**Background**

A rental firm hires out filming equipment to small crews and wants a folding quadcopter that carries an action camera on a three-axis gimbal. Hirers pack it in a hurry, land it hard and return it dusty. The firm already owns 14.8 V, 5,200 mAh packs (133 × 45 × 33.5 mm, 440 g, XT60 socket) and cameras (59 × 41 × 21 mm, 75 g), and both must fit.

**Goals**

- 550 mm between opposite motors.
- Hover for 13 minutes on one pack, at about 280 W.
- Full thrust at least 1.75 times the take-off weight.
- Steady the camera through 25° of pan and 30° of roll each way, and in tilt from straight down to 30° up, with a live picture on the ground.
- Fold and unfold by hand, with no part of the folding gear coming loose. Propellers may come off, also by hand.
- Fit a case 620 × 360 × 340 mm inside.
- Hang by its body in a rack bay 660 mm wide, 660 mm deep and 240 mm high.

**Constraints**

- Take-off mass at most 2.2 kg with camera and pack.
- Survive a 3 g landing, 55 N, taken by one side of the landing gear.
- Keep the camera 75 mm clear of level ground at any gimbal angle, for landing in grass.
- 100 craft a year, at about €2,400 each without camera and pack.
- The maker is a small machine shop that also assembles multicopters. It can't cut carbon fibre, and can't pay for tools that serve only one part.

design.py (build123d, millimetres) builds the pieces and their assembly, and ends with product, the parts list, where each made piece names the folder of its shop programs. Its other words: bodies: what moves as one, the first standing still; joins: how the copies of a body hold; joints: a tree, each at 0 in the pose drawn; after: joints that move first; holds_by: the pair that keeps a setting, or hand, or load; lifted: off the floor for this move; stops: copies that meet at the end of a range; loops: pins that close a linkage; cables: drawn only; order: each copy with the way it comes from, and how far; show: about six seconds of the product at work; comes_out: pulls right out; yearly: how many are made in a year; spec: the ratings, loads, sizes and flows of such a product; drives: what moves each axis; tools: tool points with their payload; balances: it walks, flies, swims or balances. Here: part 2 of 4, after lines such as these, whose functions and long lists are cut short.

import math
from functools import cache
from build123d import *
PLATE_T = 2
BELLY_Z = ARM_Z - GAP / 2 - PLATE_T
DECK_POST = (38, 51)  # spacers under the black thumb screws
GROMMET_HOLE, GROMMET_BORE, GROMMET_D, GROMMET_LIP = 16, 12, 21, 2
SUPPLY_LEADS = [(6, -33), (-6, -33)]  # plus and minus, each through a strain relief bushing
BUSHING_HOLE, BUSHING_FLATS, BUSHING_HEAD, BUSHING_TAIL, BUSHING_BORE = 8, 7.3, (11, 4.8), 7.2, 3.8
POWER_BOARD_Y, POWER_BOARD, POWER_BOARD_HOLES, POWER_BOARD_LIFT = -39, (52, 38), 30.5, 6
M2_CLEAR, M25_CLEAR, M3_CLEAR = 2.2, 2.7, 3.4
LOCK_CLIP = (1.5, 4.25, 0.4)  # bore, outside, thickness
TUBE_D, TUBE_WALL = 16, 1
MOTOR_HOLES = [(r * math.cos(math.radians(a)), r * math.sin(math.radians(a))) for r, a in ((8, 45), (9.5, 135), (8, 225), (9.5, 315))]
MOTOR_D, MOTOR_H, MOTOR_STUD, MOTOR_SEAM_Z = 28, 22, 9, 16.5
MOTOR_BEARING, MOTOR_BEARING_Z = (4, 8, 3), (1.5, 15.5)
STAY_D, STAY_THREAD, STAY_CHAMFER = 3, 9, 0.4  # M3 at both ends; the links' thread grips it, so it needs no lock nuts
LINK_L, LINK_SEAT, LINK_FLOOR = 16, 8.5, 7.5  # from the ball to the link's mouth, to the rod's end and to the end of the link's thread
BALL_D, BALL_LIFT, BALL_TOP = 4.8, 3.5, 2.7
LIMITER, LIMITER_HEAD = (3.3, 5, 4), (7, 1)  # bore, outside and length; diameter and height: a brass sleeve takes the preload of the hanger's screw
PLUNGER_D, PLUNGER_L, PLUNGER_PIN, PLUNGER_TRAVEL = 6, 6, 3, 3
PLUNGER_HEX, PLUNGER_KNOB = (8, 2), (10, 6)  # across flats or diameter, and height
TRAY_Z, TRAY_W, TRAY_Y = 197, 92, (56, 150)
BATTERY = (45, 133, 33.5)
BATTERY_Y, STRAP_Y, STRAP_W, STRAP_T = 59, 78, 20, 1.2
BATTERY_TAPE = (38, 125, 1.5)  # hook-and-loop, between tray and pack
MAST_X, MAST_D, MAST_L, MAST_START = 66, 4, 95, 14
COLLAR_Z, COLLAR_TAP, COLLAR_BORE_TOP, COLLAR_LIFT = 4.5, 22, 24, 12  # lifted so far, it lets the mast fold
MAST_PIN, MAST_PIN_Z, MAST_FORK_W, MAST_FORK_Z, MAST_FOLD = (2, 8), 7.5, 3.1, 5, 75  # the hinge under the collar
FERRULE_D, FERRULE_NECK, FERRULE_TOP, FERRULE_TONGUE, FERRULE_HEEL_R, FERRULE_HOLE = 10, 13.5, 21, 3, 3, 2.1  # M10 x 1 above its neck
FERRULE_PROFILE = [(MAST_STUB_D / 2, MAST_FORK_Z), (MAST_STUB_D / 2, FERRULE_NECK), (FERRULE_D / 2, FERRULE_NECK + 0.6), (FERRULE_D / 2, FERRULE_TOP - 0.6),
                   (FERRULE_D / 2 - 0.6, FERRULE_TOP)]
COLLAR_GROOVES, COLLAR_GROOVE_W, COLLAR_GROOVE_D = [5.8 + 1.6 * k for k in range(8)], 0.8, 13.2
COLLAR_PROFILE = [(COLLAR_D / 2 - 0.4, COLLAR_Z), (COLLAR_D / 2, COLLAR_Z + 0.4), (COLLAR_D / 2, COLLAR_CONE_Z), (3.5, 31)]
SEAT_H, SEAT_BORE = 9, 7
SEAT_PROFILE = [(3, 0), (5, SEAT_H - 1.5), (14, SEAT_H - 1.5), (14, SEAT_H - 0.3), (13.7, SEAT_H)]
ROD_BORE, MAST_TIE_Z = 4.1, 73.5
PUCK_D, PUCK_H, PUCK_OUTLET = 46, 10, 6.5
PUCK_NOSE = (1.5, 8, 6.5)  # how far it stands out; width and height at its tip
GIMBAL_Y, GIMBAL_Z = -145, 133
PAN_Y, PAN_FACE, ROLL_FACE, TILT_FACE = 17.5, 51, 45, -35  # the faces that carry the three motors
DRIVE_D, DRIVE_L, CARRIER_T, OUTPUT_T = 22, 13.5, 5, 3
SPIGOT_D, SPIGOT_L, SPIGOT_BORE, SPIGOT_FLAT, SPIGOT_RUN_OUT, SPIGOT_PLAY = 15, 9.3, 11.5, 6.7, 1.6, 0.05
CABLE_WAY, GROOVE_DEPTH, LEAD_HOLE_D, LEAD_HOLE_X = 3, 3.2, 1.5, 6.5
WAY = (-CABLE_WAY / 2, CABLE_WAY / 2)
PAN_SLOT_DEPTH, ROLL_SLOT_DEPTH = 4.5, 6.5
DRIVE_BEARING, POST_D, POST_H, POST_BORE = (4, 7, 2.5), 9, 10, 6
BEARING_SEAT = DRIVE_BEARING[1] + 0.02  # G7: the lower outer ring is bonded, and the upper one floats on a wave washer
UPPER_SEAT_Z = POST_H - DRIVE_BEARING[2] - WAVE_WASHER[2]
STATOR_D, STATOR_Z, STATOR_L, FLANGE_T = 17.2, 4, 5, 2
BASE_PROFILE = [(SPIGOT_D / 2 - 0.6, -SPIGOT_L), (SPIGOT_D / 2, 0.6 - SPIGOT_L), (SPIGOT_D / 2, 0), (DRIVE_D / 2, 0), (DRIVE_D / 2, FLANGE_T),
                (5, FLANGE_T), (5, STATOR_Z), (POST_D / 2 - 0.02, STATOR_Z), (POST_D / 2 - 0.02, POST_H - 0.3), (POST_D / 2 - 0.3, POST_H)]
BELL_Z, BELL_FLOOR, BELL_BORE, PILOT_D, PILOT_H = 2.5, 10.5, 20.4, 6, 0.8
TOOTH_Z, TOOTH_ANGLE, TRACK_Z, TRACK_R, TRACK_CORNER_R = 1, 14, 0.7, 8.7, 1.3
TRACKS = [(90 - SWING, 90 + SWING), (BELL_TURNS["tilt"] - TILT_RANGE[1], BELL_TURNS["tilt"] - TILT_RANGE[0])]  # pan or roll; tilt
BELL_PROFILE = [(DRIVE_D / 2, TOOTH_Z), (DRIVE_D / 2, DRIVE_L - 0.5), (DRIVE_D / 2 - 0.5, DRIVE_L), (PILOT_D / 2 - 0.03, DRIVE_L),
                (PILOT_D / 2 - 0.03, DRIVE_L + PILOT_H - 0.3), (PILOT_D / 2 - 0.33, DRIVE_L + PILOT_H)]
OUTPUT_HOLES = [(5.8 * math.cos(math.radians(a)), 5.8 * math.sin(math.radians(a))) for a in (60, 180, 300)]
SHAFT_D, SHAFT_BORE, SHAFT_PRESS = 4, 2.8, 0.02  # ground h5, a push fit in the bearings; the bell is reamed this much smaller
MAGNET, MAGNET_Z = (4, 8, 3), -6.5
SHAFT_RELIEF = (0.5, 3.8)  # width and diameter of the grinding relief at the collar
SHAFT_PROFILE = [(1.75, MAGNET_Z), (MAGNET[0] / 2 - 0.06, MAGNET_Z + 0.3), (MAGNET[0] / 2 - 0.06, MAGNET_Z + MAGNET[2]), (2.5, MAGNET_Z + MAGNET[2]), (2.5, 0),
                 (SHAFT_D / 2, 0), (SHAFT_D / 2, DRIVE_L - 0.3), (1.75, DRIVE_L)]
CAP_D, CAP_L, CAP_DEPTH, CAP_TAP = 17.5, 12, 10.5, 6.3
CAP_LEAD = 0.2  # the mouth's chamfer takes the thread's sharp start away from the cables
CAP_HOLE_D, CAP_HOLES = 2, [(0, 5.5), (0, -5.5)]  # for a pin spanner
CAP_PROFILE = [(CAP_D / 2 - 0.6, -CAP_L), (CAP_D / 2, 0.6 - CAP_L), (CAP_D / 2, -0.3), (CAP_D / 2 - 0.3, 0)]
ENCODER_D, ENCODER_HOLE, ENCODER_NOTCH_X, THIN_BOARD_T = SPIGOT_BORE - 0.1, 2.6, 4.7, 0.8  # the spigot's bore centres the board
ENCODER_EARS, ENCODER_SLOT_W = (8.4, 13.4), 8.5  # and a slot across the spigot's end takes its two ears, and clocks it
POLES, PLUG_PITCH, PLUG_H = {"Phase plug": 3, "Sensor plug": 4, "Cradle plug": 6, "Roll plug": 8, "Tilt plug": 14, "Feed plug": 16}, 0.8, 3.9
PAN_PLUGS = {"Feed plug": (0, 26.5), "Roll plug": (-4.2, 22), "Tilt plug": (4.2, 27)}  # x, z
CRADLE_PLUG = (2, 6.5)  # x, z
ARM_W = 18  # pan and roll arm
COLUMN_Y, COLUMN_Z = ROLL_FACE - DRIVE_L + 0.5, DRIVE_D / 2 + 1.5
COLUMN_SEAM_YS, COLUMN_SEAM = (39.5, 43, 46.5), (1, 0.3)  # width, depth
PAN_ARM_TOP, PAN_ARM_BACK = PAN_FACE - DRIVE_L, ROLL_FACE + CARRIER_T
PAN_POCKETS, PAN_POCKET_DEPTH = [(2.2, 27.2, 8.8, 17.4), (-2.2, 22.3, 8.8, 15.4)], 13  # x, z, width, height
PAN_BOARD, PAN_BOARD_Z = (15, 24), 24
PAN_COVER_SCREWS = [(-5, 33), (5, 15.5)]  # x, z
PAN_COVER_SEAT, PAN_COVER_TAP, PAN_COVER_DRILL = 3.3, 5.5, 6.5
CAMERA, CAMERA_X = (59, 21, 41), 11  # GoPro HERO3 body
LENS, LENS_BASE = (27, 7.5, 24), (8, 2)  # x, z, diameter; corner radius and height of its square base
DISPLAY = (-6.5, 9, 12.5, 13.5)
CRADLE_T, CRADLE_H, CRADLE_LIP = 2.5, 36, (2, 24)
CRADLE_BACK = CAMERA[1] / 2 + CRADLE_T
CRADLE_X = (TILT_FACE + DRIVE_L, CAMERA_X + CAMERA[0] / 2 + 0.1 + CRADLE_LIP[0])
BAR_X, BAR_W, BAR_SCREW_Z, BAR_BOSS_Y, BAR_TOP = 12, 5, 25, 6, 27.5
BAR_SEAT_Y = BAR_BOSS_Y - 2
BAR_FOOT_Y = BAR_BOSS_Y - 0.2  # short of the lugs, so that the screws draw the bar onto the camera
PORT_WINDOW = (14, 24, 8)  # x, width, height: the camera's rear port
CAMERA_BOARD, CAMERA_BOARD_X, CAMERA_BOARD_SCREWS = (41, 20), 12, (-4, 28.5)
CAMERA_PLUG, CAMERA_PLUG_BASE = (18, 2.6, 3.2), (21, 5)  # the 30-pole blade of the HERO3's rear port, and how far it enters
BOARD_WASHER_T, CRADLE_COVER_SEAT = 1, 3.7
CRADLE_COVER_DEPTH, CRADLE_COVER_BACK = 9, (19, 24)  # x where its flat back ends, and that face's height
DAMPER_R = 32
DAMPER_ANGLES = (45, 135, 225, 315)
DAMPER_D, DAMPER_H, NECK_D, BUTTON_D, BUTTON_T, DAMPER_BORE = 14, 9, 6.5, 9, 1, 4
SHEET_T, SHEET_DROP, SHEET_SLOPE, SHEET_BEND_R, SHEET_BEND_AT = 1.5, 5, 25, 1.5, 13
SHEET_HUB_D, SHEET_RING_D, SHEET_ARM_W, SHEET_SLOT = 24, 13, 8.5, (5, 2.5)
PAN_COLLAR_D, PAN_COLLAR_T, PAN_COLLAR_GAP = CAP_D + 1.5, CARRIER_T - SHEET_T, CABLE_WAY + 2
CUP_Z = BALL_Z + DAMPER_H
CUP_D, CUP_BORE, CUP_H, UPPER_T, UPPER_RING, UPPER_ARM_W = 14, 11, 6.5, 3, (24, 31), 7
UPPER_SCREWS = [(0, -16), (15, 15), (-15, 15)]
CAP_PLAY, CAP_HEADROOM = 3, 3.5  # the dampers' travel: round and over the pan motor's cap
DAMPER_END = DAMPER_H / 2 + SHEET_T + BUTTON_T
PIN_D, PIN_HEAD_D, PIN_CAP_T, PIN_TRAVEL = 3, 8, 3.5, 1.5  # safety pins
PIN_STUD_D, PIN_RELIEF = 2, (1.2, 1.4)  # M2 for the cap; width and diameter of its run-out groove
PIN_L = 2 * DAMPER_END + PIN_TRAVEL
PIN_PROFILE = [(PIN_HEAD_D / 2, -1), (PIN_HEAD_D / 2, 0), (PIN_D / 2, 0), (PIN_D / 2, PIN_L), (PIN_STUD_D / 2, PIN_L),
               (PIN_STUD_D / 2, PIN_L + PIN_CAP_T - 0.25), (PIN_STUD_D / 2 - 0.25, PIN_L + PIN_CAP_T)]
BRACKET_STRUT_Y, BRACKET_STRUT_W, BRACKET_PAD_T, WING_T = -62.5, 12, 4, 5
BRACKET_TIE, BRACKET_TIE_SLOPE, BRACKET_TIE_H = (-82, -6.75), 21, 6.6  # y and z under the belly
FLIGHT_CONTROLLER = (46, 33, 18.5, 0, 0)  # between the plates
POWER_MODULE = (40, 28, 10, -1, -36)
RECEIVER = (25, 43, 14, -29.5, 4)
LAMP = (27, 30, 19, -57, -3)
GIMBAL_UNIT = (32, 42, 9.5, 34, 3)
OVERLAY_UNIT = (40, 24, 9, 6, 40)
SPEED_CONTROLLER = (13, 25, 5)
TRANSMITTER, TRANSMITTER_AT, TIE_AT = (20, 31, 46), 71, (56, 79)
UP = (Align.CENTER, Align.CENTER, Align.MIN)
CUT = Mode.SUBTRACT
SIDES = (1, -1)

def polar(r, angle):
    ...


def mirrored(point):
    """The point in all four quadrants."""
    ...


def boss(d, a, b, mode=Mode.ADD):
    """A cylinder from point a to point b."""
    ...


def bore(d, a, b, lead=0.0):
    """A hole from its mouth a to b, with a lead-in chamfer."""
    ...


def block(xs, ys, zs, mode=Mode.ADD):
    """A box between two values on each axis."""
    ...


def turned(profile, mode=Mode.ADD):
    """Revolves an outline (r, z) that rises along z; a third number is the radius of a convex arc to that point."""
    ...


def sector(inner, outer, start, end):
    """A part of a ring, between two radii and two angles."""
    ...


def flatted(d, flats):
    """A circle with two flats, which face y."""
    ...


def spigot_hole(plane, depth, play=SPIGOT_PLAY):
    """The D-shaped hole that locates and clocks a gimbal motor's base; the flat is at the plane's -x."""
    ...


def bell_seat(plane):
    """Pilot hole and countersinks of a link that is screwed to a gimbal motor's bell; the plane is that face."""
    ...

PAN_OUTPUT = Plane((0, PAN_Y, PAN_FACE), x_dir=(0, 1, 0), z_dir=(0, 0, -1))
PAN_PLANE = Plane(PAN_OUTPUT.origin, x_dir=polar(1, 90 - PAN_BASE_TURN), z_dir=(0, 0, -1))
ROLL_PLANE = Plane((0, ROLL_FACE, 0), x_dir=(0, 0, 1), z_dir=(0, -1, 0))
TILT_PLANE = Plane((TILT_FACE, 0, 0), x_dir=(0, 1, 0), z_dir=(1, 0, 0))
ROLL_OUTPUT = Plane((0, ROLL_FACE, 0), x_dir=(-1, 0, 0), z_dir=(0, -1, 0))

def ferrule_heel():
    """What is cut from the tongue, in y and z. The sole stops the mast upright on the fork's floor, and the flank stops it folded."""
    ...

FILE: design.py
@cache
def make_mast_ferrule():
    with BuildPart() as ferrule:
        turned(FERRULE_PROFILE)
        for s in SIDES:
            block((s * FERRULE_TONGUE / 2, s * FERRULE_D), (-FERRULE_D, FERRULE_D), (0, FERRULE_NECK), CUT)
        extrude(Plane.YZ * ferrule_heel(), FERRULE_D, both=True, mode=CUT)
        bore(FERRULE_HOLE, (-FERRULE_D, 0, MAST_PIN_Z), (FERRULE_D, 0, MAST_PIN_Z))
        bore(ROD_BORE, (0, 0, FERRULE_TOP), (0, 0, MAST_START))
    return ferrule.part


@cache
def make_mast_collar():
    with BuildPart() as collar:  # knurled between its grooves; screwed down the ferrule and over the hinge onto the foot's shoulder, it holds the mast upright
        turned(COLLAR_PROFILE)
        with Locations(*[(0, 0, z) for z in COLLAR_GROOVES]):
            add(ring(COLLAR_GROOVE_D, 20, COLLAR_GROOVE_W), mode=CUT)
        bore(FERRULE_D, (0, 0, COLLAR_Z), (0, 0, COLLAR_TAP))
        bore(FERRULE_D - 1, (0, 0, COLLAR_Z), (0, 0, COLLAR_BORE_TOP))
        bore(MAST_D + 0.2, (0, 0, COLLAR_Z), (0, 0, COLLAR_PROFILE[-1][1]))
    return collar.part


@cache
def make_mast_rod():
    with BuildPart() as rod:
        Cylinder(MAST_D / 2, MAST_L, align=UP)
    return rod.part


@cache
def make_mast_seat():
    with BuildPart() as seat:
        turned(SEAT_PROFILE)
        bore(ROD_BORE, (0, 0, 0), (0, 0, SEAT_BORE))
    return seat.part


# ---------------------------------------------------------------- gimbal mount

@cache
def make_gimbal_bracket():
    """Drawn from the middle of the bottom plate's underside."""
    foot, pan = GIMBAL_Z + CUP_Z + CUP_H - BELLY_Z, GIMBAL_Y + PAN_Y
    roof, room = GIMBAL_Z + PAN_FACE + CARRIER_T + CAP_L + CAP_HEADROOM - BELLY_Z, CAP_D / 2 + CAP_PLAY
    both = lambda half: half + [(-x, y) for x, y in reversed(half)]
    with BuildPart() as bracket:
        sole = [(5, pan - 19.5), (14, pan - 4), (13, pan + 18)]
        for z, half in ((foot, sole), (foot + 7, sole), (-WING_T, [(5, -104), (19, -91), (33, -78)])):
            with BuildSketch(Plane.XY.offset(z)):
                Polygon(*both(half), align=None)
        loft(ruled=True)  # tapered nose
        for z, half in ((foot, [(3, pan + 4), (9, pan + 19)]), (-WING_T, [(2, -97.5), (29, -76)])):
            with BuildSketch(Plane.XY.offset(z)):
                Polygon(*both(half), align=None)
        loft(ruled=True, mode=CUT)  # open toward the tail
        with BuildSketch():  # V of two wings, with a pad under each front spacer
            Polygon((5, -104), (47, -65), (47, -58), (42, -58), (41, -61), (2, -97.5), (0, -97.5), (0, -104), align=None)
            Polygon((33.5, -70), (43.5, -60), (42.5, -DECK_POST[1]), (33.5, -DECK_POST[1]), align=None)
            with Locations((DECK_POST[0], -DECK_POST[1])):
                Circle(4.5)
            mirror(about=Plane.YZ)
        extrude(amount=-WING_T)
        with BuildSketch(Plane.YZ):  # rear strut
            Polygon((BRACKET_STRUT_Y + 4, 0), (BRACKET_STRUT_Y - 9, 0), (pan + 10, foot + 7), (pan + 10, foot), (pan + 19, foot),
                    (BRACKET_STRUT_Y - 6, -BRACKET_PAD_T), (BRACKET_STRUT_Y + 4, -BRACKET_PAD_T), align=None)
        extrude(amount=BRACKET_STRUT_W / 2, both=True)
        with BuildSketch(Plane.XY.offset(foot)):  # rear feet
            with Locations((0, pan + UPPER_SCREWS[1][1])):
                SlotCenterToCenter(2 * UPPER_SCREWS[1][0], 6.4)
        extrude(amount=2)
        bore(2 * room, (0, pan, foot), (0, pan, roof - CAP_PLAY))  # room for the pan motor's cap to ride on the dampers
        with Locations((0, pan, roof - CAP_PLAY)):
            Cone(room, CAP_D / 2, CAP_PLAY, align=UP, mode=CUT)
        bore(3, (0, -100.7, 0), (0, -100.7, -3))  # where the wings meet
        for x, y in UPPER_SCREWS:
            bore(M2_CLEAR, (x, pan + y, foot), (x, pan + y, foot + 2))
            bore(4.4, (x, pan + y, foot + 2), (x, pan + y, 0))
        for s in SIDES:
            bore(M3_CLEAR, (s * DECK_POST[0], -DECK_POST[1], 0), (s * DECK_POST[0], -DECK_POST[1], -WING_T))
        bore(M3_CLEAR, (0, BRACKET_STRUT_Y, 0), (0, BRACKET_STRUT_Y, -BRACKET_PAD_T))
    return bracket.part


DAMPERS = [polar(DAMPER_R, angle) for angle in DAMPER_ANGLES]


@cache
def make_upper_damper_plate():
    with BuildPart() as plate:
        with BuildSketch(Plane.XY.offset(CUP_H)) as frame:
            Circle(UPPER_RING[1] / 2)
            for angle in DAMPER_ANGLES[:2]:
                Rectangle(2 * DAMPER_R, UPPER_ARM_W, rotation=angle)
            with Locations(UPPER_SCREWS[0]):
                Circle(3.2)
            fillet([v for v in frame.vertices() if math.hypot(v.X, v.Y) < DAMPER_R - CUP_D], 2.2)
            with Locations(*DAMPERS):
                Circle(CUP_D / 2)
            Circle(UPPER_RING[0] / 2, mode=CUT)
            with Locations(*UPPER_SCREWS):
                Circle(1, mode=CUT)
        extrude(amount=-UPPER_T)
        for x, y in DAMPERS:
            boss(CUP_D, (x, y, 0), (x, y, CUP_H - UPPER_T))
            bore(CUP_BORE, (x, y, CUP_H), (x, y, SHEET_T))
            bore(NECK_D, (x, y, 0), (x, y, SHEET_T))
    return plate.part


def sheet_step():
    """The straight between the two bends of a damper plate's arm, and the radius where the second bend ends."""
    mid, slope = SHEET_BEND_R + SHEET_T / 2, math.radians(SHEET_SLOPE)
    straight = (SHEET_DROP - 2 * mid * (1 - math.cos(slope))) / math.sin(slope)
    return straight, SHEET_BEND_AT + 2 * mid * math.sin(slope) + straight * math.cos(slope)


@cache
def make_lower_damper_plate():
    mid, (straight, end) = SHEET_BEND_R + SHEET_T / 2, sheet_step()
    with BuildSketch(Plane.XZ) as step:
        with BuildLine():
            flat = Line((9, SHEET_T / 2), (SHEET_BEND_AT, SHEET_T / 2))
            down = JernArc(flat @ 1, flat % 1, mid, -SHEET_SLOPE)
            slope = PolarLine(down @ 1, straight, -SHEET_SLOPE)
            level = JernArc(slope @ 1, slope % 1, mid, SHEET_SLOPE)
            Line(level @ 1, (DAMPER_R, SHEET_T / 2 - SHEET_DROP))
            offset(amount=SHEET_T / 2, kind=Kind.INTERSECTION)
        make_face()
    with BuildPart() as arm:
        extrude(step.sketch, SHEET_ARM_W / 2, both=True)
        with BuildSketch(Plane(((SHEET_BEND_AT + end) / 2, 0, (SHEET_T - SHEET_DROP) / 2)).rotated((0, SHEET_SLOPE, 0))):
            SlotOverall(*SHEET_SLOT)
        extrude(amount=SHEET_T, both=True, mode=CUT)
        boss(SHEET_RING_D, (DAMPER_R, 0, -SHEET_DROP), (DAMPER_R, 0, SHEET_T - SHEET_DROP))
        bore(NECK_D, (DAMPER_R, 0, -SHEET_DROP), (DAMPER_R, 0, 0))
    with BuildPart() as plate:
        Cylinder(SHEET_HUB_D / 2, SHEET_T, align=UP)
        with PolarLocations(0, 4, DAMPER_ANGLES[0]):
            add(arm.part)
        spigot_hole(Plane((0, 0, 0), PAN_PLANE.x_dir, PAN_PLANE.z_dir), SHEET_T, 0.15)
    return plate.part


DAMPER_HOLLOW = [(DAMPER_BORE / 2, -DAMPER_END), (DAMPER_BORE / 2, 1.3 - DAMPER_H / 2), (BUTTON_D / 2 - 0.7, 1.3 - DAMPER_H / 2),
                 (BUTTON_D / 2 - 0.7, DAMPER_H / 2 - 1.3, 3.9), (DAMPER_BORE / 2, DAMPER_H / 2 - 1.3), (DAMPER_BORE / 2, DAMPER_END)]


@cache
def make_damper():
    half, button, neck = DAMPER_H / 2, BUTTON_D / 2, NECK_D / 2
    bulge = DAMPER_D / 2 - button
    with BuildPart() as damper:
        turned([(button - 0.5, -DAMPER_END), (button, 0.5 - DAMPER_END), (button, BUTTON_T - DAMPER_END), (neck, BUTTON_T - DAMPER_END), (neck, -half),
                (button, -half), (button, half, (half ** 2 + bulge ** 2) / (2 * bulge)), (neck, half), (neck, DAMPER_END - BUTTON_T),
                (button, DAMPER_END - BUTTON_T), (button, DAMPER_END - 0.5), (button - 0.5, DAMPER_END)])
        turned(DAMPER_HOLLOW, CUT)
    return damper.part


@cache
def make_safety_pin():
    with BuildPart() as pin:
        turned(PIN_PROFILE)
        with Locations((0, 0, PIN_L)):
            add(ring(PIN_RELIEF[1], PIN_D, PIN_RELIEF[0]), mode=CUT)
    return pin.part


@cache
def make_pin_cap():
    with BuildPart() as cap:
        Cylinder(PIN_HEAD_D / 2, PIN_CAP_T, align=UP)
        bore(PIN_STUD_D, (0, 0, 0), (0, 0, PIN_CAP_T))
    return cap.part


@cache
def make_pan_collar():
    with BuildPart() as collar:  # makes the damper plate as thick as an arm
        Cylinder(PAN_COLLAR_D / 2, PAN_COLLAR_T, align=UP)
        spigot_hole(Plane.XY.offset(PAN_COLLAR_T), PAN_COLLAR_T)  # the flat keeps it from turning with the cap
        block((0, PAN_COLLAR_D), (-PAN_COLLAR_GAP / 2, PAN_COLLAR_GAP / 2), (0, PAN_COLLAR_T), CUT)  # the cables leave here
    return collar.part


# ---------------------------------------------------------------- gimbal motors

def track(start, end):
    """What a cutter takes from a motor's rim between two angles."""
    with BuildSketch() as face:
        add(sector(TRACK_R, DRIVE_D, start, end))
        fillet(face.vertices().sort_by_distance((0, 0))[:2], TRACK_CORNER_R)
    return face.sketch


BASE_TRACKS = [(start - TOOTH_ANGLE / 2, end + TOOTH_ANGLE / 2) for start, end in TRACKS]
BELL_TRACK = (TOOTH_ANGLE / 2, 360 - TOOTH_ANGLE / 2)


@cache
def make_drive_base():
    with BuildPart() as base:  # M15 x 1 spigot, flange and bearing tube
        turned(BASE_PROFILE)
        bore(SPIGOT_BORE, (0, 0, -SPIGOT_L), (0, 0, 0))
        bore(POST_BORE, (0, 0, 0), (0, 0, POST_H))
        bore(BEARING_SEAT, (0, 0, 0), (0, 0, DRIVE_BEARING[2]), 0.2)
        bore(BEARING_SEAT, (0, 0, POST_H), (0, 0, UPPER_SEAT_Z), 0.2)
        block((-DRIVE_D, -SPIGOT_FLAT), (-DRIVE_D, DRIVE_D), (-SPIGOT_L, 0), CUT)
        block((0, DRIVE_D), WAY, (-SPIGOT_L, 0), CUT)  # the cables' way in
        block((-ENCODER_SLOT_W / 2, ENCODER_SLOT_W / 2), (-DRIVE_D, DRIVE_D), (-SPIGOT_L, THIN_BOARD_T - SPIGOT_L), CUT)
        bore(LEAD_HOLE_D, (LEAD_HOLE_X, 0, 0), (LEAD_HOLE_X, 0, STATOR_Z))
        for angles in BASE_TRACKS:
            extrude(Pos(0, 0, TRACK_Z) * track(*angles), FLANGE_T, dir=(0, 0, 1), mode=CUT)
    return base.part


@cache
def make_drive_bell():
    with BuildPart() as bell:
        turned(BELL_PROFILE)
        bore(BELL_BORE, (0, 0, TOOTH_Z), (0, 0, BELL_FLOOR))
        extrude(track(*BELL_TRACK), BELL_Z, dir=(0, 0, 1), mode=CUT)  # leaves the stop tooth
        bore(SHAFT_D - SHAFT_PRESS, (0, 0, BELL_FLOOR), (0, 0, DRIVE_L + PILOT_H))
        for x, y in OUTPUT_HOLES:
            bore(2, (x, y, BELL_FLOOR), (x, y, DRIVE_L))
    return bell.part


@cache
def make_drive_shaft():
    with BuildPart() as shaft:  # hollow, for the cable
        turned(SHAFT_PROFILE)
        add(ring(SHAFT_RELIEF[1], SHAFT_D + 1, SHAFT_RELIEF[0]), mode=CUT)
        bore(SHAFT_BORE, (0, 0, MAGNET_Z), (0, 0, DRIVE_L))
    return shaft.part


@cache
def make_drive_cap():
    with BuildPart() as cap:  # the nut that clamps the base to its arm, and the encoder's cover
        turned(CAP_PROFILE)
        bore(SPIGOT_D, (0, 0, 0), (0, 0, -CAP_TAP), CAP_LEAD)
        bore(SPIGOT_D - 1, (0, 0, 0), (0, 0, -CAP_DEPTH))
        for x, y in CAP_HOLES:
            bore(CAP_HOLE_D, (x, y, -CAP_L), (x, y, -CAP_DEPTH))
    return cap.part


@cache
def make_encoder_board():
    with BuildPart() as board:
        with BuildSketch():
            Circle(ENCODER_EARS[1] / 2)
            Rectangle(*ENCODER_EARS, mode=Mode.INTERSECT)
            Circle(ENCODER_D / 2)
            Circle(ENCODER_HOLE / 2, mode=CUT)
            with Locations((ENCODER_NOTCH_X + 3, 0)):
                RectangleRounded(6, CABLE_WAY, 0.6, mode=CUT)
        extrude(amount=THIN_BOARD_T)
    return board.part


# ---------------------------------------------------------------- gimbal links

PAN_SLOT_END = PAN_ARM_BACK - PAN_POCKET_DEPTH + 2


@cache
def make_pan_arm():
    r, under = ARM_W / 2, PAN_ARM_TOP - OUTPUT_T
    with BuildPart() as arm:
        with BuildSketch(Plane.YZ) as side:
            Polygon((PAN_Y, under), (COLUMN_Y, under), (COLUMN_Y, COLUMN_Z), (ROLL_FACE, COLUMN_Z), (ROLL_FACE, 0), (PAN_ARM_BACK, 0),
                    (PAN_ARM_BACK, PAN_ARM_TOP), (PAN_Y, PAN_ARM_TOP), align=None)
            fillet(side.vertices().sort_by_distance((COLUMN_Y, under))[0], 5)
        extrude(amount=r, both=True)
        boss(ARM_W, (0, PAN_Y, under), (0, PAN_Y, PAN_ARM_TOP))
        boss(ARM_W, (0, ROLL_FACE, 0), (0, PAN_ARM_BACK, 0))
        bell_seat(PAN_OUTPUT.offset(DRIVE_L))
        spigot_hole(ROLL_PLANE, CARRIER_T)
        with BuildSketch(Plane.XZ.offset(-PAN_ARM_BACK)):  # pocket behind the board
            for x, z, width, height in PAN_POCKETS:
                with Locations((x, z)):
                    RectangleRounded(width, height, 2.3)
        extrude(amount=PAN_POCKET_DEPTH, mode=CUT)
        for x, z in PAN_COVER_SCREWS:
            bore(2, (x, PAN_ARM_BACK, z), (x, PAN_ARM_BACK - PAN_COVER_TAP, z))
            bore(1.6, (x, PAN_ARM_BACK, z), (x, PAN_ARM_BACK - PAN_COVER_DRILL, z))
        block(WAY, (PAN_ARM_BACK - GROOVE_DEPTH, PAN_ARM_BACK), (0, PAN_BOARD_Z), CUT)  # the cable's way to the roll motor
        with BuildSketch(Plane.XY.offset(PAN_ARM_TOP)):  # and from the pan shaft
            with Locations((0, (PAN_Y + PAN_SLOT_END) / 2)):
                SlotCenterToCenter(PAN_SLOT_END - PAN_Y, CABLE_WAY, rotation=90)
        extrude(amount=-PAN_SLOT_DEPTH, mode=CUT)
        for s in SIDES:  # the seam and two flutes down each side
            with BuildSketch(Plane.YZ.offset(s * r)):
                with Locations(*[(y, (COLUMN_Z + PAN_ARM_TOP) / 2) for y in COLUMN_SEAM_YS]):
                    SlotCenterToCenter(PAN_ARM_TOP - COLUMN_Z, COLUMN_SEAM[0], rotation=90)
            extrude(amount=-s * COLUMN_SEAM[1], mode=CUT)
    return arm.part


ROLL_ARM_FRONT, ROLL_ARM_SIDE = ROLL_FACE - DRIVE_L - OUTPUT_T, TILT_FACE - CARRIER_T


@cache
def make_roll_arm():
    r, back = ARM_W / 2, ROLL_FACE - DRIVE_L
    with BuildPart() as arm:
        with BuildSketch() as plan:
            Polygon((0, back), (ROLL_ARM_SIDE, back), (ROLL_ARM_SIDE, 0), (TILT_FACE, 0), (TILT_FACE, ROLL_ARM_FRONT), (0, ROLL_ARM_FRONT), align=None)
            fillet(plan.vertices().sort_by_distance((TILT_FACE, ROLL_ARM_FRONT))[0], 4.5)
            fillet(plan.vertices().sort_by_distance((ROLL_ARM_SIDE, back))[0], 1.5)
        extrude(amount=r, both=True)
        boss(ARM_W, (0, ROLL_ARM_FRONT, 0), (0, back, 0))
        boss(ARM_W, (ROLL_ARM_SIDE, 0, 0), (TILT_FACE, 0, 0))
        bell_seat(ROLL_OUTPUT.offset(DRIVE_L))
        spigot_hole(TILT_PLANE, CARRIER_T)
        block((ROLL_ARM_SIDE, 0), (back - ROLL_SLOT_DEPTH, back), WAY, CUT)  # the cable's way to the tilt motor
        block((ROLL_ARM_SIDE, ROLL_ARM_SIDE + GROOVE_DEPTH), (0, back), WAY, CUT)
    return arm.part

@cache
def make_cradle():
    (left, right), back, half = CRADLE_X, CAMERA[1] / 2, CRADLE_H / 2
    bar = (BAR_X - BAR_W / 2, BAR_X + BAR_W / 2)
    with BuildPart() as cradle:
        with BuildSketch(Plane.YZ.offset(left)) as side:
            Polygon((-back, -6), (4, -half), (CRADLE_BACK, -half), (CRADLE_BACK, half), (4, half), (-back, 6), align=None)
            fillet(side.vertices().group_by(Axis.X)[0], 5)
        extrude(amount=OUTPUT_T)
        with BuildSketch(Plane.XZ.offset(-back)) as plate:
            with Locations(((left + right) / 2, 0)):
                Rectangle(right - left, CRADLE_H)
            with Locations((BAR_X, 0)):
                Rectangle(BAR_W, 2 * BAR_TOP)
            fillet([v for v in plate.vertices() if v.X > left + 1 and abs(v.Y) < half + 1], 2.2)
            with Locations((PORT_WINDOW[0], 0)):
                RectangleRounded(*PORT_WINDOW[1:], 2.2, mode=CUT)
            with Locations(*[(x, 0) for x in CAMERA_BOARD_SCREWS]):
                Circle(1, mode=CUT)
        extrude(amount=-CRADLE_T)
        for s in SIDES:  # lugs over and under the camera, tapped for the bar
            block(bar, (BAR_BOSS_Y, back), (s * (CAMERA[2] / 2 + 0.1), s * BAR_TOP))
            bore(2, (BAR_X, BAR_BOSS_Y, s * BAR_SCREW_Z), (BAR_X, CRADLE_BACK, s * BAR_SCREW_Z))
        block((right - CRADLE_LIP[0], right), (BAR_BOSS_Y, back), (-CRADLE_LIP[1] / 2, CRADLE_LIP[1] / 2))  # keeps the camera from sliding out
        bell_seat(TILT_PLANE.offset(DRIVE_L))
        block((left, left + OUTPUT_T), (0, CRADLE_BACK), WAY, CUT)  # the cable's way
    return cradle.part


@cache
def make_camera_bar():
    front, top = -CAMERA[1] / 2, CAMERA[2] / 2 + 0.1
    half = [(front - 2, top + 1.5), (BAR_SEAT_Y, top + 1.5), (BAR_SEAT_Y, BAR_TOP), (BAR_FOOT_Y, BAR_TOP), (BAR_FOOT_Y, top), (front, top)]
    with BuildPart() as bar:
        with BuildSketch(Plane.YZ.offset(BAR_X)) as side:
            Polygon(*[(y, -z) for y, z in half], *reversed(half), align=None)
            fillet(side.vertices().group_by(Axis.X)[1], 1.1)
            fillet(side.vertices().group_by(Axis.X)[0], 2.5)
        extrude(amount=BAR_W / 2, both=True)
        for s in SIDES:
            bore(M2_CLEAR, (BAR_X, BAR_SEAT_Y, s * BAR_SCREW_Z), (BAR_X, BAR_FOOT_Y, s * BAR_SCREW_Z))
    return bar.part


def cover_post(x, z, base, top, mode=Mode.ADD):
    """A post inside a cover that presses a board down."""
    boss(6, (x, base + BOARD_WASHER_T + THIN_BOARD_T, z), (x, top, z), mode)


def cover_hole(x, z, base, seat, top):
    bore(M2_CLEAR + 0.2, (x, base, z), (x, top, z))
    bore(4.3, (x, base + seat, z), (x, top, z))


@cache
def make_cradle_cover():
    (back_end, back_h), top, wall = CRADLE_COVER_BACK, CRADLE_BACK + CRADLE_COVER_DEPTH, 1.2
    left, right = CRADLE_X[0], CRADLE_X[1] - 2.5

    def taper(x0, *sections):
        with BuildPart() as solid:
            for y, end, height, corner in sections:
                with BuildSketch(Plane.XZ.offset(-y)):
                    with Locations(((x0 + end) / 2, 0)):
                        RectangleRounded(end - x0, height, corner)
            loft(ruled=True)
        return solid.part

    with BuildPart() as hollow:
        add(taper(left + wall, (CRADLE_BACK, right - wall, CRADLE_H - 2.4 * wall, 1), (top - wall, back_end - 0.3, back_h - 1.2 * wall, 1)))
        for x in CAMERA_BOARD_SCREWS:
            cover_post(x, 0, CRADLE_BACK, top, CUT)
    with BuildPart() as cover:  # it slopes toward the camera's free end, which roll lifts past the pan arm
        add(taper(left, (CRADLE_BACK, right, CRADLE_H, 2.2), (CRADLE_BACK + 1, right, CRADLE_H - 1, 2.2), (top, back_end, back_h, 2.2)))
        add(hollow.part, mode=CUT)
        for x in CAMERA_BOARD_SCREWS:
            cover_hole(x, 0, CRADLE_BACK, CRADLE_COVER_SEAT, top)
        with BuildSketch(Plane.XY.offset(CAMERA_BOARD[1] / 2)):  # slanted vents in the top
            with Locations((13, CRADLE_BACK + 4.3)), GridLocations(2.8, 0, 9, 1):
                SlotOverall(5, 1.1, rotation=65)
        extrude(amount=CRADLE_H / 2, mode=CUT)
    return cover.part


@cache
def make_pan_arm_cover():
    depth, wall, height = 5.5, 1.2, 2 * (PAN_ARM_TOP - PAN_BOARD_Z)
    with BuildPart() as cover:
        for inset, mode in ((0, Mode.ADD), (wall, CUT)):
            with BuildSketch(Plane.XZ.offset(-PAN_ARM_BACK)):
                with Locations((0, PAN_BOARD_Z)):
                    RectangleRounded(ARM_W - 2 * inset, height - 2 * inset, 2 - inset)
            extrude(amount=inset - depth, mode=mode)
        for x, z in PAN_COVER_SCREWS:
            cover_post(x, z, PAN_ARM_BACK, PAN_ARM_BACK + depth - 0.5)
            cover_hole(x, z, PAN_ARM_BACK, PAN_COVER_SEAT, PAN_ARM_BACK + depth)
    return cover.part


# ---------------------------------------------------------------- boards

def bare_board(size, thickness, holes, d):
    with BuildPart() as board:
        with BuildSketch():
            RectangleRounded(*size, 1.5)
            with Locations(*holes):
                Circle(d / 2, mode=CUT)
        extrude(amount=thickness)
    return board.part


POWER_BOARD_T = 1.6
ARM_PADS = [(23, 2.6), (23, 7.8)]  # plus and minus of the +x, +y arm; the others are its mirror images
BATTERY_PADS = [(x, y - POWER_BOARD_Y) for x, y in SUPPLY_LEADS]
ARM_PAD_HOLE, BATTERY_PAD_HOLE = 1.6, 3  # for 18 and 12 AWG
MODULE_PADS = {"power": (14, -8), "gimbal": (14, 8), "video": (8, 15)}  # the middles of three pairs
POWER_BOARD_FIXINGS = mirrored((POWER_BOARD_HOLES / 2, POWER_BOARD_HOLES / 2))
PAN_BOARD_FIXINGS = [(x, PAN_BOARD_Z - z) for x, z in PAN_COVER_SCREWS]
CAMERA_BOARD_FIXINGS = [(x - CAMERA_BOARD_X, 0) for x in CAMERA_BOARD_SCREWS]
PAN_BOARD_PLUGS = {piece: (x, PAN_BOARD_Z - z) for piece, (x, z) in PAN_PLUGS.items()}
CAMERA_BOARD_PLUGS = {"Cradle plug": (CRADLE_PLUG[0] - CAMERA_BOARD_X, -CRADLE_PLUG[1]), "Camera plug": (PORT_WINDOW[0] - CAMERA_BOARD_X, 0)}


@cache
def make_power_board():
    with BuildPart() as board:
        add(bare_board(POWER_BOARD, POWER_BOARD_T, POWER_BOARD_FIXINGS, 3.2))
        for d, pads in ((BATTERY_PAD_HOLE, BATTERY_PADS), (ARM_PAD_HOLE, [p for pad in ARM_PADS for p in mirrored(pad)])):
            with Locations(*pads):
                Hole(d / 2)
    return board.part


@cache
def make_pan_arm_board():
    return bare_board(PAN_BOARD, THIN_BOARD_T, PAN_BOARD_FIXINGS, M2_CLEAR)


@cache
def make_camera_board():
    return bare_board(CAMERA_BOARD, THIN_BOARD_T, CAMERA_BOARD_FIXINGS, M2_CLEAR)


# ---------------------------------------------------------------- bought units

@cache
def ring(bore_d, outside, length):
    with BuildPart() as part:
        Cylinder(outside / 2, length, align=UP)
        Cylinder(bore_d / 2, length, align=UP, mode=CUT)
    return part.part


def inner_ring(bore_d, outside, width):
    return ring(bore_d, bore_d + (outside - bore_d) / 3, width)


@cache
def outer_ring(bore_d, outside, width):
    race = (outside - bore_d) / 3
    with BuildPart() as part:  # with balls and shields
        add(ring(bore_d + race + 0.1, outside, width))
        for z in (0, width - 0.2):
            bore(outside - race, (0, 0, z), (0, 0, z + 0.2))
    return part.part


def wound_stator(outside, bore_d, z, stack, overhang):
    with BuildPart() as stator:  # twelve wound teeth
        boss(outside, (0, 0, z), (0, 0, z + stack))
        with BuildSketch(Plane.XY.offset(z - overhang)):
            Circle(outside / 2 - 0.8)
            Circle(bore_d / 2 + 0.8, mode=CUT)
        extrude(amount=stack + 2 * overhang)
        bore(bore_d, (0, 0, z), (0, 0, z + stack))
        with PolarLocations(outside / 2, 12, 15):
            Box(outside - bore_d - 3, 0.8, 4 * (z + stack), mode=CUT)
    return stator.part


@cache
def make_motor_base():
    _, seat, width = MOTOR_BEARING
    with BuildPart() as base:
        with BuildSketch():
            Circle(13)
            with PolarLocations(12.5, 4):
                Circle(5, mode=CUT)
            with Locations(*MOTOR_HOLES):
                Circle(1.5, mode=CUT)
        extrude(amount=3.5)
        boss(10, (0, 0, 0), (0, 0, MOTOR_BEARING_Z[1] + width))
        bore(seat - 1, (0, 0, 0), (0, 0, MOTOR_H))
        bore(seat, (0, 0, 0), (0, 0, MOTOR_BEARING_Z[0] + width))
        bore(seat, (0, 0, MOTOR_BEARING_Z[1]), (0, 0, MOTOR_H))
    return base.part


@cache
def make_motor_stator():
    return wound_stator(22, 10, 5.5, 12, 1.5)


@cache
def make_motor_bell():
    r, floor = MOTOR_D / 2, MOTOR_H - 2.5
    with BuildPart() as bell:
        turned([(r - 0.6, 3.9), (r, 4.5), (r, MOTOR_H - 4), (r - 2.5, MOTOR_H - 0.8, 3.5), (6, MOTOR_H - 0.8), (6, MOTOR_H), (3, MOTOR_H),
                (3, MOTOR_H + MOTOR_STUD - 0.6), (2.4, MOTOR_H + MOTOR_STUD)])
        with Locations((0, 0, MOTOR_SEAM_Z)):  # seam between the steel ring and its end cap
            add(ring(MOTOR_D - 0.5, MOTOR_D + 1, 0.4), mode=CUT)
        bore(25.6, (0, 0, 3), (0, 0, floor - 1.5))
        bore(22, (0, 0, 3), (0, 0, floor))
        with BuildSketch(Plane.XY.offset(floor - 1.5)):  # air windows between six spokes
            with PolarLocations(11.5, 6):
                RectangleRounded(8, 6.5, 2)
        extrude(amount=5, mode=CUT)
        with BuildSketch(Plane.XY.offset(5.5)):  # fourteen magnets
            with PolarLocations(12.15, 14):
                Rectangle(1.7, 4)
        extrude(amount=12)
        boss(MOTOR_BEARING[0], (0, 0, 0.3), (0, 0, floor))
        boss(5.2, (0, 0, MOTOR_BEARING_Z[1] + MOTOR_BEARING[2]), (0, 0, floor))  # shim
        boss(5.2, (0, 0, MOTOR_BEARING_Z[0] - 0.6), (0, 0, MOTOR_BEARING_Z[0]))  # circlip
    return bell.part


@cache
def make_drive_stator():
    return wound_stator(STATOR_D, POST_D, STATOR_Z, STATOR_L, 1)


@cache
def make_drive_rotor():
    with BuildPart() as rotor:  # steel ring with fourteen magnets
        add(ring(19.4, BELL_BORE - 0.04, 7))
        with BuildSketch():
            with PolarLocations(STATOR_D / 2 + 0.75, 14):
                Rectangle(1.1, 3)
        extrude(amount=6)
    return rotor.part


def case(size, corner=2.0, edge=0.8):
    """A module's case on z = 0, with the seam of its two shells."""
    width, length, height = size[:3]
    with BuildPart() as shell:
        with BuildSketch():
            RectangleRounded(width, length, corner)
        extrude(amount=height)
        fillet(shell.edges().group_by(Axis.Z)[-1], edge)
        with BuildSketch(Plane.XY.offset(2)):
            Rectangle(width + 1, length + 1)
            RectangleRounded(width - 0.5, length - 0.5, corner, mode=CUT)
        extrude(amount=0.3, mode=CUT)
    return shell.part


@cache
def make_flight_controller():
    with BuildPart() as unit:
        add(case(FLIGHT_CONTROLLER))
        for s in SIDES:  # keyed rows of servo sockets
            block((s * (FLIGHT_CONTROLLER[0] / 2 - 2), s * 30), (-11, 11), (4, 15), CUT)
        block((-12, 12), (FLIGHT_CONTROLLER[1] / 2 - 2, 30), (8, 15), CUT)
    return unit.part


@cache
def make_power_module():
    with BuildPart() as unit:
        add(case(POWER_MODULE))
        block((-10, 8), (-20, 0.3 - POWER_MODULE[1] / 2), (3, 8.5), CUT)  # label field
        block((POWER_MODULE[0] / 2 - 2, 30), (4.5, 11.5), (3.5, 8.2), CUT)  # the puck's socket
        block((-12, 0), (POWER_MODULE[1] / 2 - 2, 30), (2.4, 8), CUT)  # bus sockets
    return unit.part


@cache
def make_receiver():
    with BuildPart() as unit:
        add(case(RECEIVER))
        block((-10, 10), (RECEIVER[1] / 2 - 9, 30), (7, 20), CUT)  # servo sockets
        block((-9, 9), (3.5 - RECEIVER[1] / 2, RECEIVER[1] / 2 - 12), (RECEIVER[2] - 0.3, 20), CUT)  # label field
    return unit.part


@cache
def make_lamp():
    with BuildPart() as unit:
        add(case(LAMP, 3, 2.5))
        with BuildSketch(Plane.XZ.offset(LAMP[1] / 2)):
            with Locations((0, 9.5)):
                RectangleRounded(20, 11, 4.5)
        extrude(amount=-1, mode=CUT)
    return unit.part


@cache
def make_lamp_window():
    with BuildPart() as window:
        with BuildSketch(Plane.XZ.offset(LAMP[1] / 2)):
            with Locations((0, 9.5)):
                RectangleRounded(20, 11, 4.5)
        extrude(amount=-1)
    return window.part


@cache
def make_gimbal_unit():
    with BuildPart() as unit:
        add(case(GIMBAL_UNIT))
        for s in SIDES:  # gimbal, supply and bus sockets
            block((-11, 11), (s * (GIMBAL_UNIT[1] / 2 - 2), s * 30), (3, 7.5), CUT)
        for k in range(7):  # cooling ribs
            block((-12, 12), (4 * k - 12.6, 4 * k - 11.4), (GIMBAL_UNIT[2] - 0.6, 20), CUT)
    return unit.part


@cache
def make_overlay_unit():
    with BuildPart() as unit:
        add(case(OVERLAY_UNIT))
        block((-12, 12), (-20, 2 - OVERLAY_UNIT[1] / 2), (3, 7), CUT)
    return unit.part


@cache
def make_bus_plug():
    with BuildPart() as plug:  # with its ribbed strain relief, along x
        block((-8, 8), (-4.5, 4.5), (0, 6))
        fillet(plug.edges(), 1.2)
        for k in range(3):
            block((8 + 2 * k, 9.2 + 2 * k), (-3, 3), (0.5, 5.5))
        boss(4, (0, 0, 3), (13.2, 0, 3))
    return plug.part


@cache
def make_speed_controller():
    width, length, height = SPEED_CONTROLLER
    with BuildPart() as unit:  # board, MOSFETs and processor
        block((-width / 2, width / 2), (-length / 2, length / 2), (0, height - 1.5))
        with Locations((0, 0, height - 1.5)), GridLocations(6, 5, 2, 2):
            with Locations((0, 0, 0)):
                Box(4, 3.5, 1.5, align=UP)
        for s in SIDES:
            block((-5, 5), (s * 6.5, s * 11.5), (0, height))
    return unit.part


@cache
def puck_nose():
    """Where both shells run out toward the cable."""
    reach, width, height = PUCK_NOSE
    with BuildPart() as nose:
        for y, size in ((PUCK_D / 2 - 9, (3 * width, PUCK_H - 2)), (PUCK_D / 2 + reach, (width, height))):
            with BuildSketch(Plane.XZ.offset(y)):
                with Locations((0, PUCK_H / 2 - 0.5)):
                    RectangleRounded(*size, 2.5)
        loft(ruled=True)
    return nose.part


@cache
def make_puck_base():
    with BuildPart() as shell:
        add(puck_nose())
        split(bisect_by=Plane.XY.offset(PUCK_H / 2), keep=Keep.BOTTOM)
        turned([(PUCK_D / 2 - 5, 0), (PUCK_D / 2, PUCK_H / 2, 6)])
        boss(6, (0, 0, PUCK_H / 2 - 0.5), (0, -PUCK_D / 2 - PUCK_OUTLET, PUCK_H / 2 - 0.5))  # ribbed cable outlet
        with Locations(*[Plane((0, -PUCK_D / 2 - PUCK_NOSE[0] - 1.5 * k - 0.5, PUCK_H / 2 - 0.5), z_dir=(0, -1, 0)) for k in range(3)]):
            add(ring(4.8, 7, 0.6), mode=CUT)
    return shell.part


@cache
def make_puck_top():
    with BuildPart() as shell:
        add(puck_nose())
        split(bisect_by=Plane.XY.offset(PUCK_H / 2), keep=Keep.TOP)
        turned([(PUCK_D / 2, PUCK_H / 2), (PUCK_D / 2 - 4, PUCK_H - 1.2, 5), (10, PUCK_H)])
        add(make_puck_base(), mode=CUT)
    return shell.part


@cache
def make_battery():
    with BuildPart() as pack:
        Box(*BATTERY)
        fillet(pack.edges(), 2.5)
    return pack.part


@cache
def make_battery_tape():
    with BuildPart() as pad:  # both halves, closed on each other
        Box(*BATTERY_TAPE, align=UP)
    return pad.part


@cache
def make_strap():
    width, low, high = BATTERY[0], TRAY_Z - BATTERY_TAPE[2] - BATTERY[2], TRAY_Z + PLATE_T
    with BuildPart() as strap:  # z = 0 under the battery
        with BuildSketch(Plane.XZ):
            with Locations((0, (high - low) / 2)):
                RectangleRounded(width + 2 * STRAP_T, high - low + 2 * STRAP_T, 2)
                RectangleRounded(width, high - low, 0.8, mode=CUT)
        extrude(amount=STRAP_W / 2, both=True)
    return strap.part


@cache
def xt60(male):
    with BuildPart() as plug:  # the leads enter at z = 0
        with BuildSketch():
            Polygon((-8, -4), (5.5, -4), (8, -1.5), (8, 1.5), (5.5, 4), (-8, 4), align=None)
        extrude(amount=-16 if male else -8)
        with BuildSketch(Plane.XY.offset(-8)):
            Polygon((-7, -3), (5, -3), (7, -1), (7, 1), (5, 3), (-7, 3), align=None)
        extrude(amount=-8, mode=CUT if male else Mode.ADD)
        for s in SIDES:
            boss(3.5, (s * 3.6, 0, -8), (s * 3.6, 0, -16), Mode.ADD if male else CUT)
    return plug.part


@cache
def make_balance_plug():
    with BuildPart() as plug:  # JST XH, five poles
        block((-7.4, 7.4), (-2, 2), (-7.5, 0))
        for s in SIDES:
            block((s * 4.5, s * 5.5), (2, 3), (-7, -1))
    return plug.part


@cache
def make_transmitter():
    depth, width, length = TRANSMITTER
    with BuildPart() as unit:  # its back lies on x = 0
        block((-depth, 0), (-width / 2, width / 2), (-length / 2, length / 2))
        fillet(unit.edges().filter_by(Axis.Z), 2)
        for k in range(7):  # heat sink
            block((-depth, 3 - depth), (3.6 * k - 11.6, 3.6 * k - 10), (-length, length), CUT)
        for y in (-11, -6, -1):  # slots in the lower end
            block((-15, -7), (y, y + 2), (-length / 2, 1 - length / 2), CUT)
        boss(6.3, (-13.5, 9, 0), (-13.5, 9, -length / 2 - 4))  # SMA socket
    return unit.part


@cache
def make_aerial():
    with BuildPart() as aerial:  # SMA plug at z = 0, stem and three lobes below
        with BuildSketch():
            RegularPolygon(4.6, 6)
        extrude(amount=-8)
        boss(3.6, (0, 0, -8), (0, 0, -41))
        with Locations((0, 0, -38.5)), PolarLocations(5.6, 3):
            Torus(4.8, 0.45, rotation=(45, 0, 0))
    return aerial.part


@cache
def make_aerial_dome():
    with BuildPart() as dome:
        turned([(6, -50), (12.5, -42, 9), (12.5, -35), (3, -25, 11), (3, -23)])
        turned([(5.8, -49.3), (11.8, -41.8, 8.3), (11.8, -35), (2.6, -25.8, 10.3)], CUT)
        bore(3.6, (0, 0, -23), (0, 0, -27))
    return dome.part


def cable_tie(inside, head):
    """A 2.5 mm tie drawn round the convex sketch inside, with its head at that point."""
    with BuildPart() as tie:
        extrude(offset(inside, 1), 1.25, both=True)
        with Locations(head):
            Box(4.5, 4.5, 4.5)
        extrude(inside, 3, both=True, mode=CUT)
    return tie.part


@cache
def make_leg_tie():
    depth, width, _ = TRANSMITTER
    with BuildSketch() as bundle:
        r, lean = TUBE_D / 2, math.radians(55)
        x, y = r * math.sin(lean) * 0.8, r * math.cos(lean) * 1.32
        with BuildLine():
            Polyline((x, y), (-r, width / 2), (-r - depth, width / 2), (-r - depth, -width / 2), (-r, -width / 2), (x, -y))
            ThreePointArc((x, -y), (r, 0), (x, y))
        make_face()
    return cable_tie(bundle.sketch, (-TUBE_D / 2 - 4, -width / 2 - 2.3))


@cache
def make_mast_tie():
    with BuildSketch() as bundle:
        with Locations((0, -MAST_D / 2)):
            SlotCenterToCenter(MAST_D, MAST_D, rotation=90)
    return cable_tie(bundle.sketch, (-1, MAST_D / 2 + 2.3))


@cache
def make_lead_tie():
    with BuildSketch() as bundle:  # round the strut and the transmitter's two leads
        r, (x, y) = TUBE_D / 2, polar(TUBE_D / 2, 125)
        with BuildLine():
            Polyline((x, y), (-r - 2.1, 2.2), (-r - 2.1, -2.2), (x, -y))
            ThreePointArc((x, -y), (r, 0), (x, y))
        make_face()
    return cable_tie(bundle.sketch, (-TUBE_D / 2 - 4.4, 0))


@cache
def make_bracket_tie():
    with BuildSketch() as bundle:  # round the bracket's rear strut and the gimbal's six strands
        x, y = BRACKET_STRUT_W / 2, BRACKET_TIE_H / 2
        Polygon((-x, -y), (x, -y), (x + 2, -1.5), (x + 2, 1.5), (x, y), (-x, y), align=None)
    return cable_tie(bundle.sketch, (-x - 2.3, 0))


@cache
def make_grommet():
    with BuildPart() as grommet:  # z = 0 on the plate's top
        for z in (0, -PLATE_T - GROMMET_LIP):
            boss(GROMMET_D, (0, 0, z), (0, 0, z + GROMMET_LIP))
        fillet(grommet.edges().filter_by(GeomType.CIRCLE), 0.4 * GROMMET_LIP)
        boss(GROMMET_HOLE, (0, 0, -PLATE_T), (0, 0, 0))
        bore(GROMMET_BORE, (0, 0, -PLATE_T - GROMMET_LIP), (0, 0, GROMMET_LIP))
        fillet([e for e in grommet.edges().filter_by(GeomType.CIRCLE) if abs(e.radius - GROMMET_BORE / 2) < 0.01], 0.2 * GROMMET_LIP)
    return grommet.part


@cache
def make_bushing():
    head_d, head_t = BUSHING_HEAD
    with BuildPart() as bushing:  # its head stands on z = 0, and its cone snaps behind the plate
        turned([(BUSHING_HOLE / 2 - 0.9, -BUSHING_TAIL), (BUSHING_HOLE / 2 + 0.5, -PLATE_T - 0.1), (BUSHING_HOLE / 2 - 0.1, -PLATE_T - 0.1), (BUSHING_HOLE / 2 - 0.1, 0)])
        extrude(flatted(head_d, BUSHING_FLATS - 0.2), -BUSHING_TAIL, mode=Mode.INTERSECT)
        extrude(flatted(head_d, BUSHING_FLATS + 2.4), head_t)
        fillet(bushing.edges().group_by(Axis.Z)[-1], 0.8)
        bore(BUSHING_BORE, (0, 0, -BUSHING_TAIL), (0, 0, head_t))
        block((-head_d, head_d), (-0.15, 0.15), (-BUSHING_TAIL, 0), CUT)  # between the two halves, which are hinged at the head
    return bushing.part


@cache
def make_camera_body():
    (width, depth, height), (x, z, d) = CAMERA, LENS
    front = -depth / 2
    with BuildPart() as body:
        with BuildSketch(Plane.XZ.offset(-front - 1)):
            with Locations((CAMERA_X, 0)):
                RectangleRounded(width, height, 2.5)
        extrude(amount=1 - depth)
        with BuildSketch(Plane.XZ):
            with Locations((x, z)):
                RectangleRounded(d, d, LENS_BASE[0])
        extrude(amount=LENS_BASE[1] - front)
        boss(d - 1, (x, 0, z), (x, front - 5, z))
        with Locations(Plane((x, front - 5, z), z_dir=(0, -1, 0))):
            Cone(d / 2 - 0.5, d / 2 - 2.5, 2.5, align=UP)
        bore(15, (x, front - 7.5, z), (x, front - 6, z), 1)
        with Locations((x, front + 0.5, z)):
            Sphere(9)
        bore(11, (DISPLAY[0], 0, height / 2), (DISPLAY[0], 0, height / 2 - 0.5))  # shutter button
        side = CAMERA_X + width / 2
        bore(8, (side, 1, -10), (side - 0.6, 1, -10))  # wireless button
        block((side - 3, side), (-6.5, -2.5), (-3, 5), CUT)  # USB
        with Locations((PORT_WINDOW[0], depth / 2, 0)):  # rear port
            Box(CAMERA_PLUG[0] + 0.4, 2 * CAMERA_PLUG[2] + 0.6, CAMERA_PLUG[1] + 0.4, mode=CUT)
    return body.part


@cache
def make_camera_front():
    (width, depth, height), (x, z, d) = CAMERA, LENS
    with BuildPart() as front:
        with BuildSketch(Plane.XZ.offset(depth / 2)):
            with Locations((CAMERA_X, 0)):
                RectangleRounded(width, height, 2.5)
        extrude(amount=-1)
        chamfer(front.edges().group_by(Axis.Y)[0], 0.7)
        with BuildSketch(Plane.XZ.offset(depth / 2)):
            with Locations((x, z)):
                RectangleRounded(d, d, LENS_BASE[0])
            with Locations(DISPLAY[:2]):
                RectangleRounded(*DISPLAY[2:], 0.8)
        extrude(amount=-1, mode=CUT)
        with BuildSketch(Plane.XZ.offset(depth / 2)):  # mode button and two lamps
            with Locations((DISPLAY[0], -10.5)):
                Circle(6.2)
                Circle(5.5, mode=CUT)
            with Locations((4.5, -6.5), (4.5, -14)):
                Circle(2.4)
        extrude(amount=-0.5, mode=CUT)
    return front.part


@cache
def make_camera_display():
    with BuildPart() as glass:
        with BuildSketch(Plane.XZ.offset(CAMERA[1] / 2 - 0.3)):
            with Locations(DISPLAY[:2]):
                RectangleRounded(*DISPLAY[2:], 0.8)
        extrude(amount=-0.7)
    return glass.part


@cache
def make_camera_plug():
    width, thickness, reach = CAMERA_PLUG
    gap = CRADLE_T + BOARD_WASHER_T
    with BuildPart() as plug:  # stands on its board
        Box(width, thickness, gap + reach, align=UP)
        chamfer(plug.edges().group_by(Axis.Z)[-1], 0.4)
        Box(*CAMERA_PLUG_BASE, gap - 0.5, align=UP)
    return plug.part


@cache
def wire_plug(poles):
    length = PLUG_PITCH * (poles - 1) + 3
    with BuildPart() as pair:  # the socket, and the keyed plug that sits in it
        Box(length, 2, PLUG_H - 1.3, align=UP)
        Box(length - 0.8, 1.6, PLUG_H, align=UP)
        block((-0.4, 0.4), (0, 1), (0, PLUG_H))
    return pair.part


@cache
def make_link_ball():
    with BuildPart() as ball:  # origin in its middle, flange at -z
        turned([(2.3, -BALL_LIFT), (2.3, 0.5 - BALL_LIFT), (1.45, 0.8 - BALL_LIFT), (1.45, BALL_TOP)])
        Sphere(BALL_D / 2)
        bore(2.1, (0, 0, -BALL_LIFT), (0, 0, BALL_TOP))
    return ball.part


@cache
def make_link_eye():
    with BuildPart() as eye:  # shank along +x
        Cylinder(3.5, 2.2)
        block((0, 6.5), (-1.6, 1.6), (-1.1, 1.1))
        boss(STAY_D + 1.8, (6, 0, 0), (LINK_L, 0, 0))
        Sphere(BALL_D / 2 + 0.03, mode=CUT)
        bore(STAY_D, (LINK_L, 0, 0), (LINK_FLOOR, 0, 0), 0.2)  # M3
    return eye.part


# ---------------------------------------------------------------- standard parts

def screw(d, length, head, drive):
    """A screw with that outline of its head, and a hexagon socket or cross recess of that size."""
    top = head[-1][1]
    with BuildPart() as part:
        turned([(0.38 * d, -length), (d / 2, 0.12 * d - length), *head])
        with BuildSketch(Plane.XY.offset(top)):
            if drive > 0:
                RegularPolygon(drive / 2, 6, major_radius=False)
            else:
                Rectangle(-drive, 0.5)
                Rectangle(0.5, -drive)
        extrude(amount=-0.45 * d, mode=CUT)
    return part.part


@cache
def cap_screw(d, length):
    r, key = {2: (1.9, 1.5), 2.5: (2.25, 2), 3: (2.75, 2.5)}[d]
    return screw(d, length, [(d / 2, 0), (r, 0), (r, 0.9 * d), (r - 0.1 * d, d)], key)


@cache
def button_screw(d, length):
    r, height, key = {2.5: (2.35, 1.4, 1.5), 3: (2.85, 1.65, 2)}[d]
    return screw(d, length, [(d / 2, 0), (r, 0), (r, 0.25), (0.43 * d, height, r)], key)


@cache
def pan_screw(d, length):
    return screw(d, length, [(d / 2, 0), (d, 0), (d, 0.36 * d), (0.6 * d, 0.8 * d, d)], -d)


@cache
def tapping_screw(length):
    with BuildPart() as part:
        add(screw(2.2, length - 1.6, [(1.1, 0), (2.1, 0), (2.1, 1), (1.4, 1.8, 2)], -2))
        turned([(0.2, -length), (1.1, 1.8 - length), (1.1, -1)])
    return part.part


@cache
def sunk_screw(length):
    return screw(2, length, [(1, -1.24), (2.24, 0)], 1.3)


@cache
def make_plunger_body():
    flats, height = PLUNGER_HEX
    with BuildPart() as body:  # z = 0 under the hexagon
        turned([(PLUNGER_D / 2 - 0.6, -PLUNGER_L), (PLUNGER_D / 2, 0.6 - PLUNGER_L), (PLUNGER_D / 2, 0)])
        with BuildSketch():
            RegularPolygon(flats / 2, 6, major_radius=False)
        extrude(amount=height)
        bore(PLUNGER_PIN + 0.06, (0, 0, -PLUNGER_L), (0, 0, height))
    return body.part


@cache
def make_plunger_pin():
    (d, height), r, tip, low = PLUNGER_KNOB, PLUNGER_PIN / 2, -PLUNGER_L - PLUNGER_TRAVEL, PLUNGER_HEX[1]
    with BuildPart() as pin:  # with its knob, which a quarter turn holds drawn
        turned([(r - 0.4, tip), (r, tip + 0.4), (r, low), (0.35 * d, low), (0.35 * d, low + height / 2), (d / 2, low + height - 2), (d / 2, low + height - 1),
                (d / 2 - 1, low + height, 1)])
    return pin.part


@cache
def make_limiter():
    (bore_d, outside, length), (head_d, head_h) = LIMITER, LIMITER_HEAD
    with BuildPart() as limiter:  # z = 0 at the end that meets the plate
        turned([(head_d / 2, -length - head_h), (head_d / 2, -length), (outside / 2, -length), (outside / 2, -0.15), (outside / 2 - 0.15, 0)])
        bore(bore_d, (0, 0, 0), (0, 0, -length - head_h))
    return limiter.part


@cache
def make_lock_clip():
    bore_d, outside, thickness = LOCK_CLIP
    with BuildPart() as clip:  # its mouth faces +x
        with BuildSketch():
            Circle(outside / 2)
            Circle(bore_d / 2, mode=CUT)
            with Locations((outside / 2, 0)):
                Rectangle(outside, 0.85 * bore_d, mode=CUT)
        extrude(amount=thickness)
    return clip.part


@cache
def dowel(d, length):
    with BuildPart() as part:
        turned([(0.4 * d, 0), (d / 2, 0.1 * d), (d / 2, length - 0.1 * d), (0.4 * d, length)])
    return part.part


@cache
def lock_nut(d):
    flats, height, top = {2: (4, 1.6, 2.2), 2.5: (5, 2, 2.75), 3: (5.5, 2.4, 4)}[d]
    with BuildPart() as part:
        with BuildSketch():
            RegularPolygon(flats / 2, 6, major_radius=False)
        extrude(amount=height)
        turned([(0.47 * flats, height), (0.4 * flats, top)])
        bore(d, (0, 0, 0), (0, 0, top))
    return part.part


@cache
def insert(d, length):
    with BuildPart() as part:
        boss(d + 1, (0, 0, 0), (0, 0, -length))
        bore(d, (0, 0, 0), (0, 0, -length))
    return part.part


# ---------------------------------------------------------------- where each copy lies, and how it goes in
# Through bolts have lock nuts, and so have the arms' thumb screws. Machine screws in metal, the plungers, the motor caps and the pin caps get threadlocker.
# "press" on an insert or a limiter: it is knurled, and melted or pressed into its hole

X, Y, Z = Vector(1, 0, 0), Vector(0, 1, 0), Vector(0, 0, 1)
AT, BODIES, JOINS = {}, {"frame": []}, []


def facing(point, way, x_dir=None):
    """A place at the point with its z along way."""
    return Location(Plane(point, x_dir=x_dir, z_dir=way))


def spot(at, *point):
    return [round(v, 3) for v in (at * Pos(*point)).position]
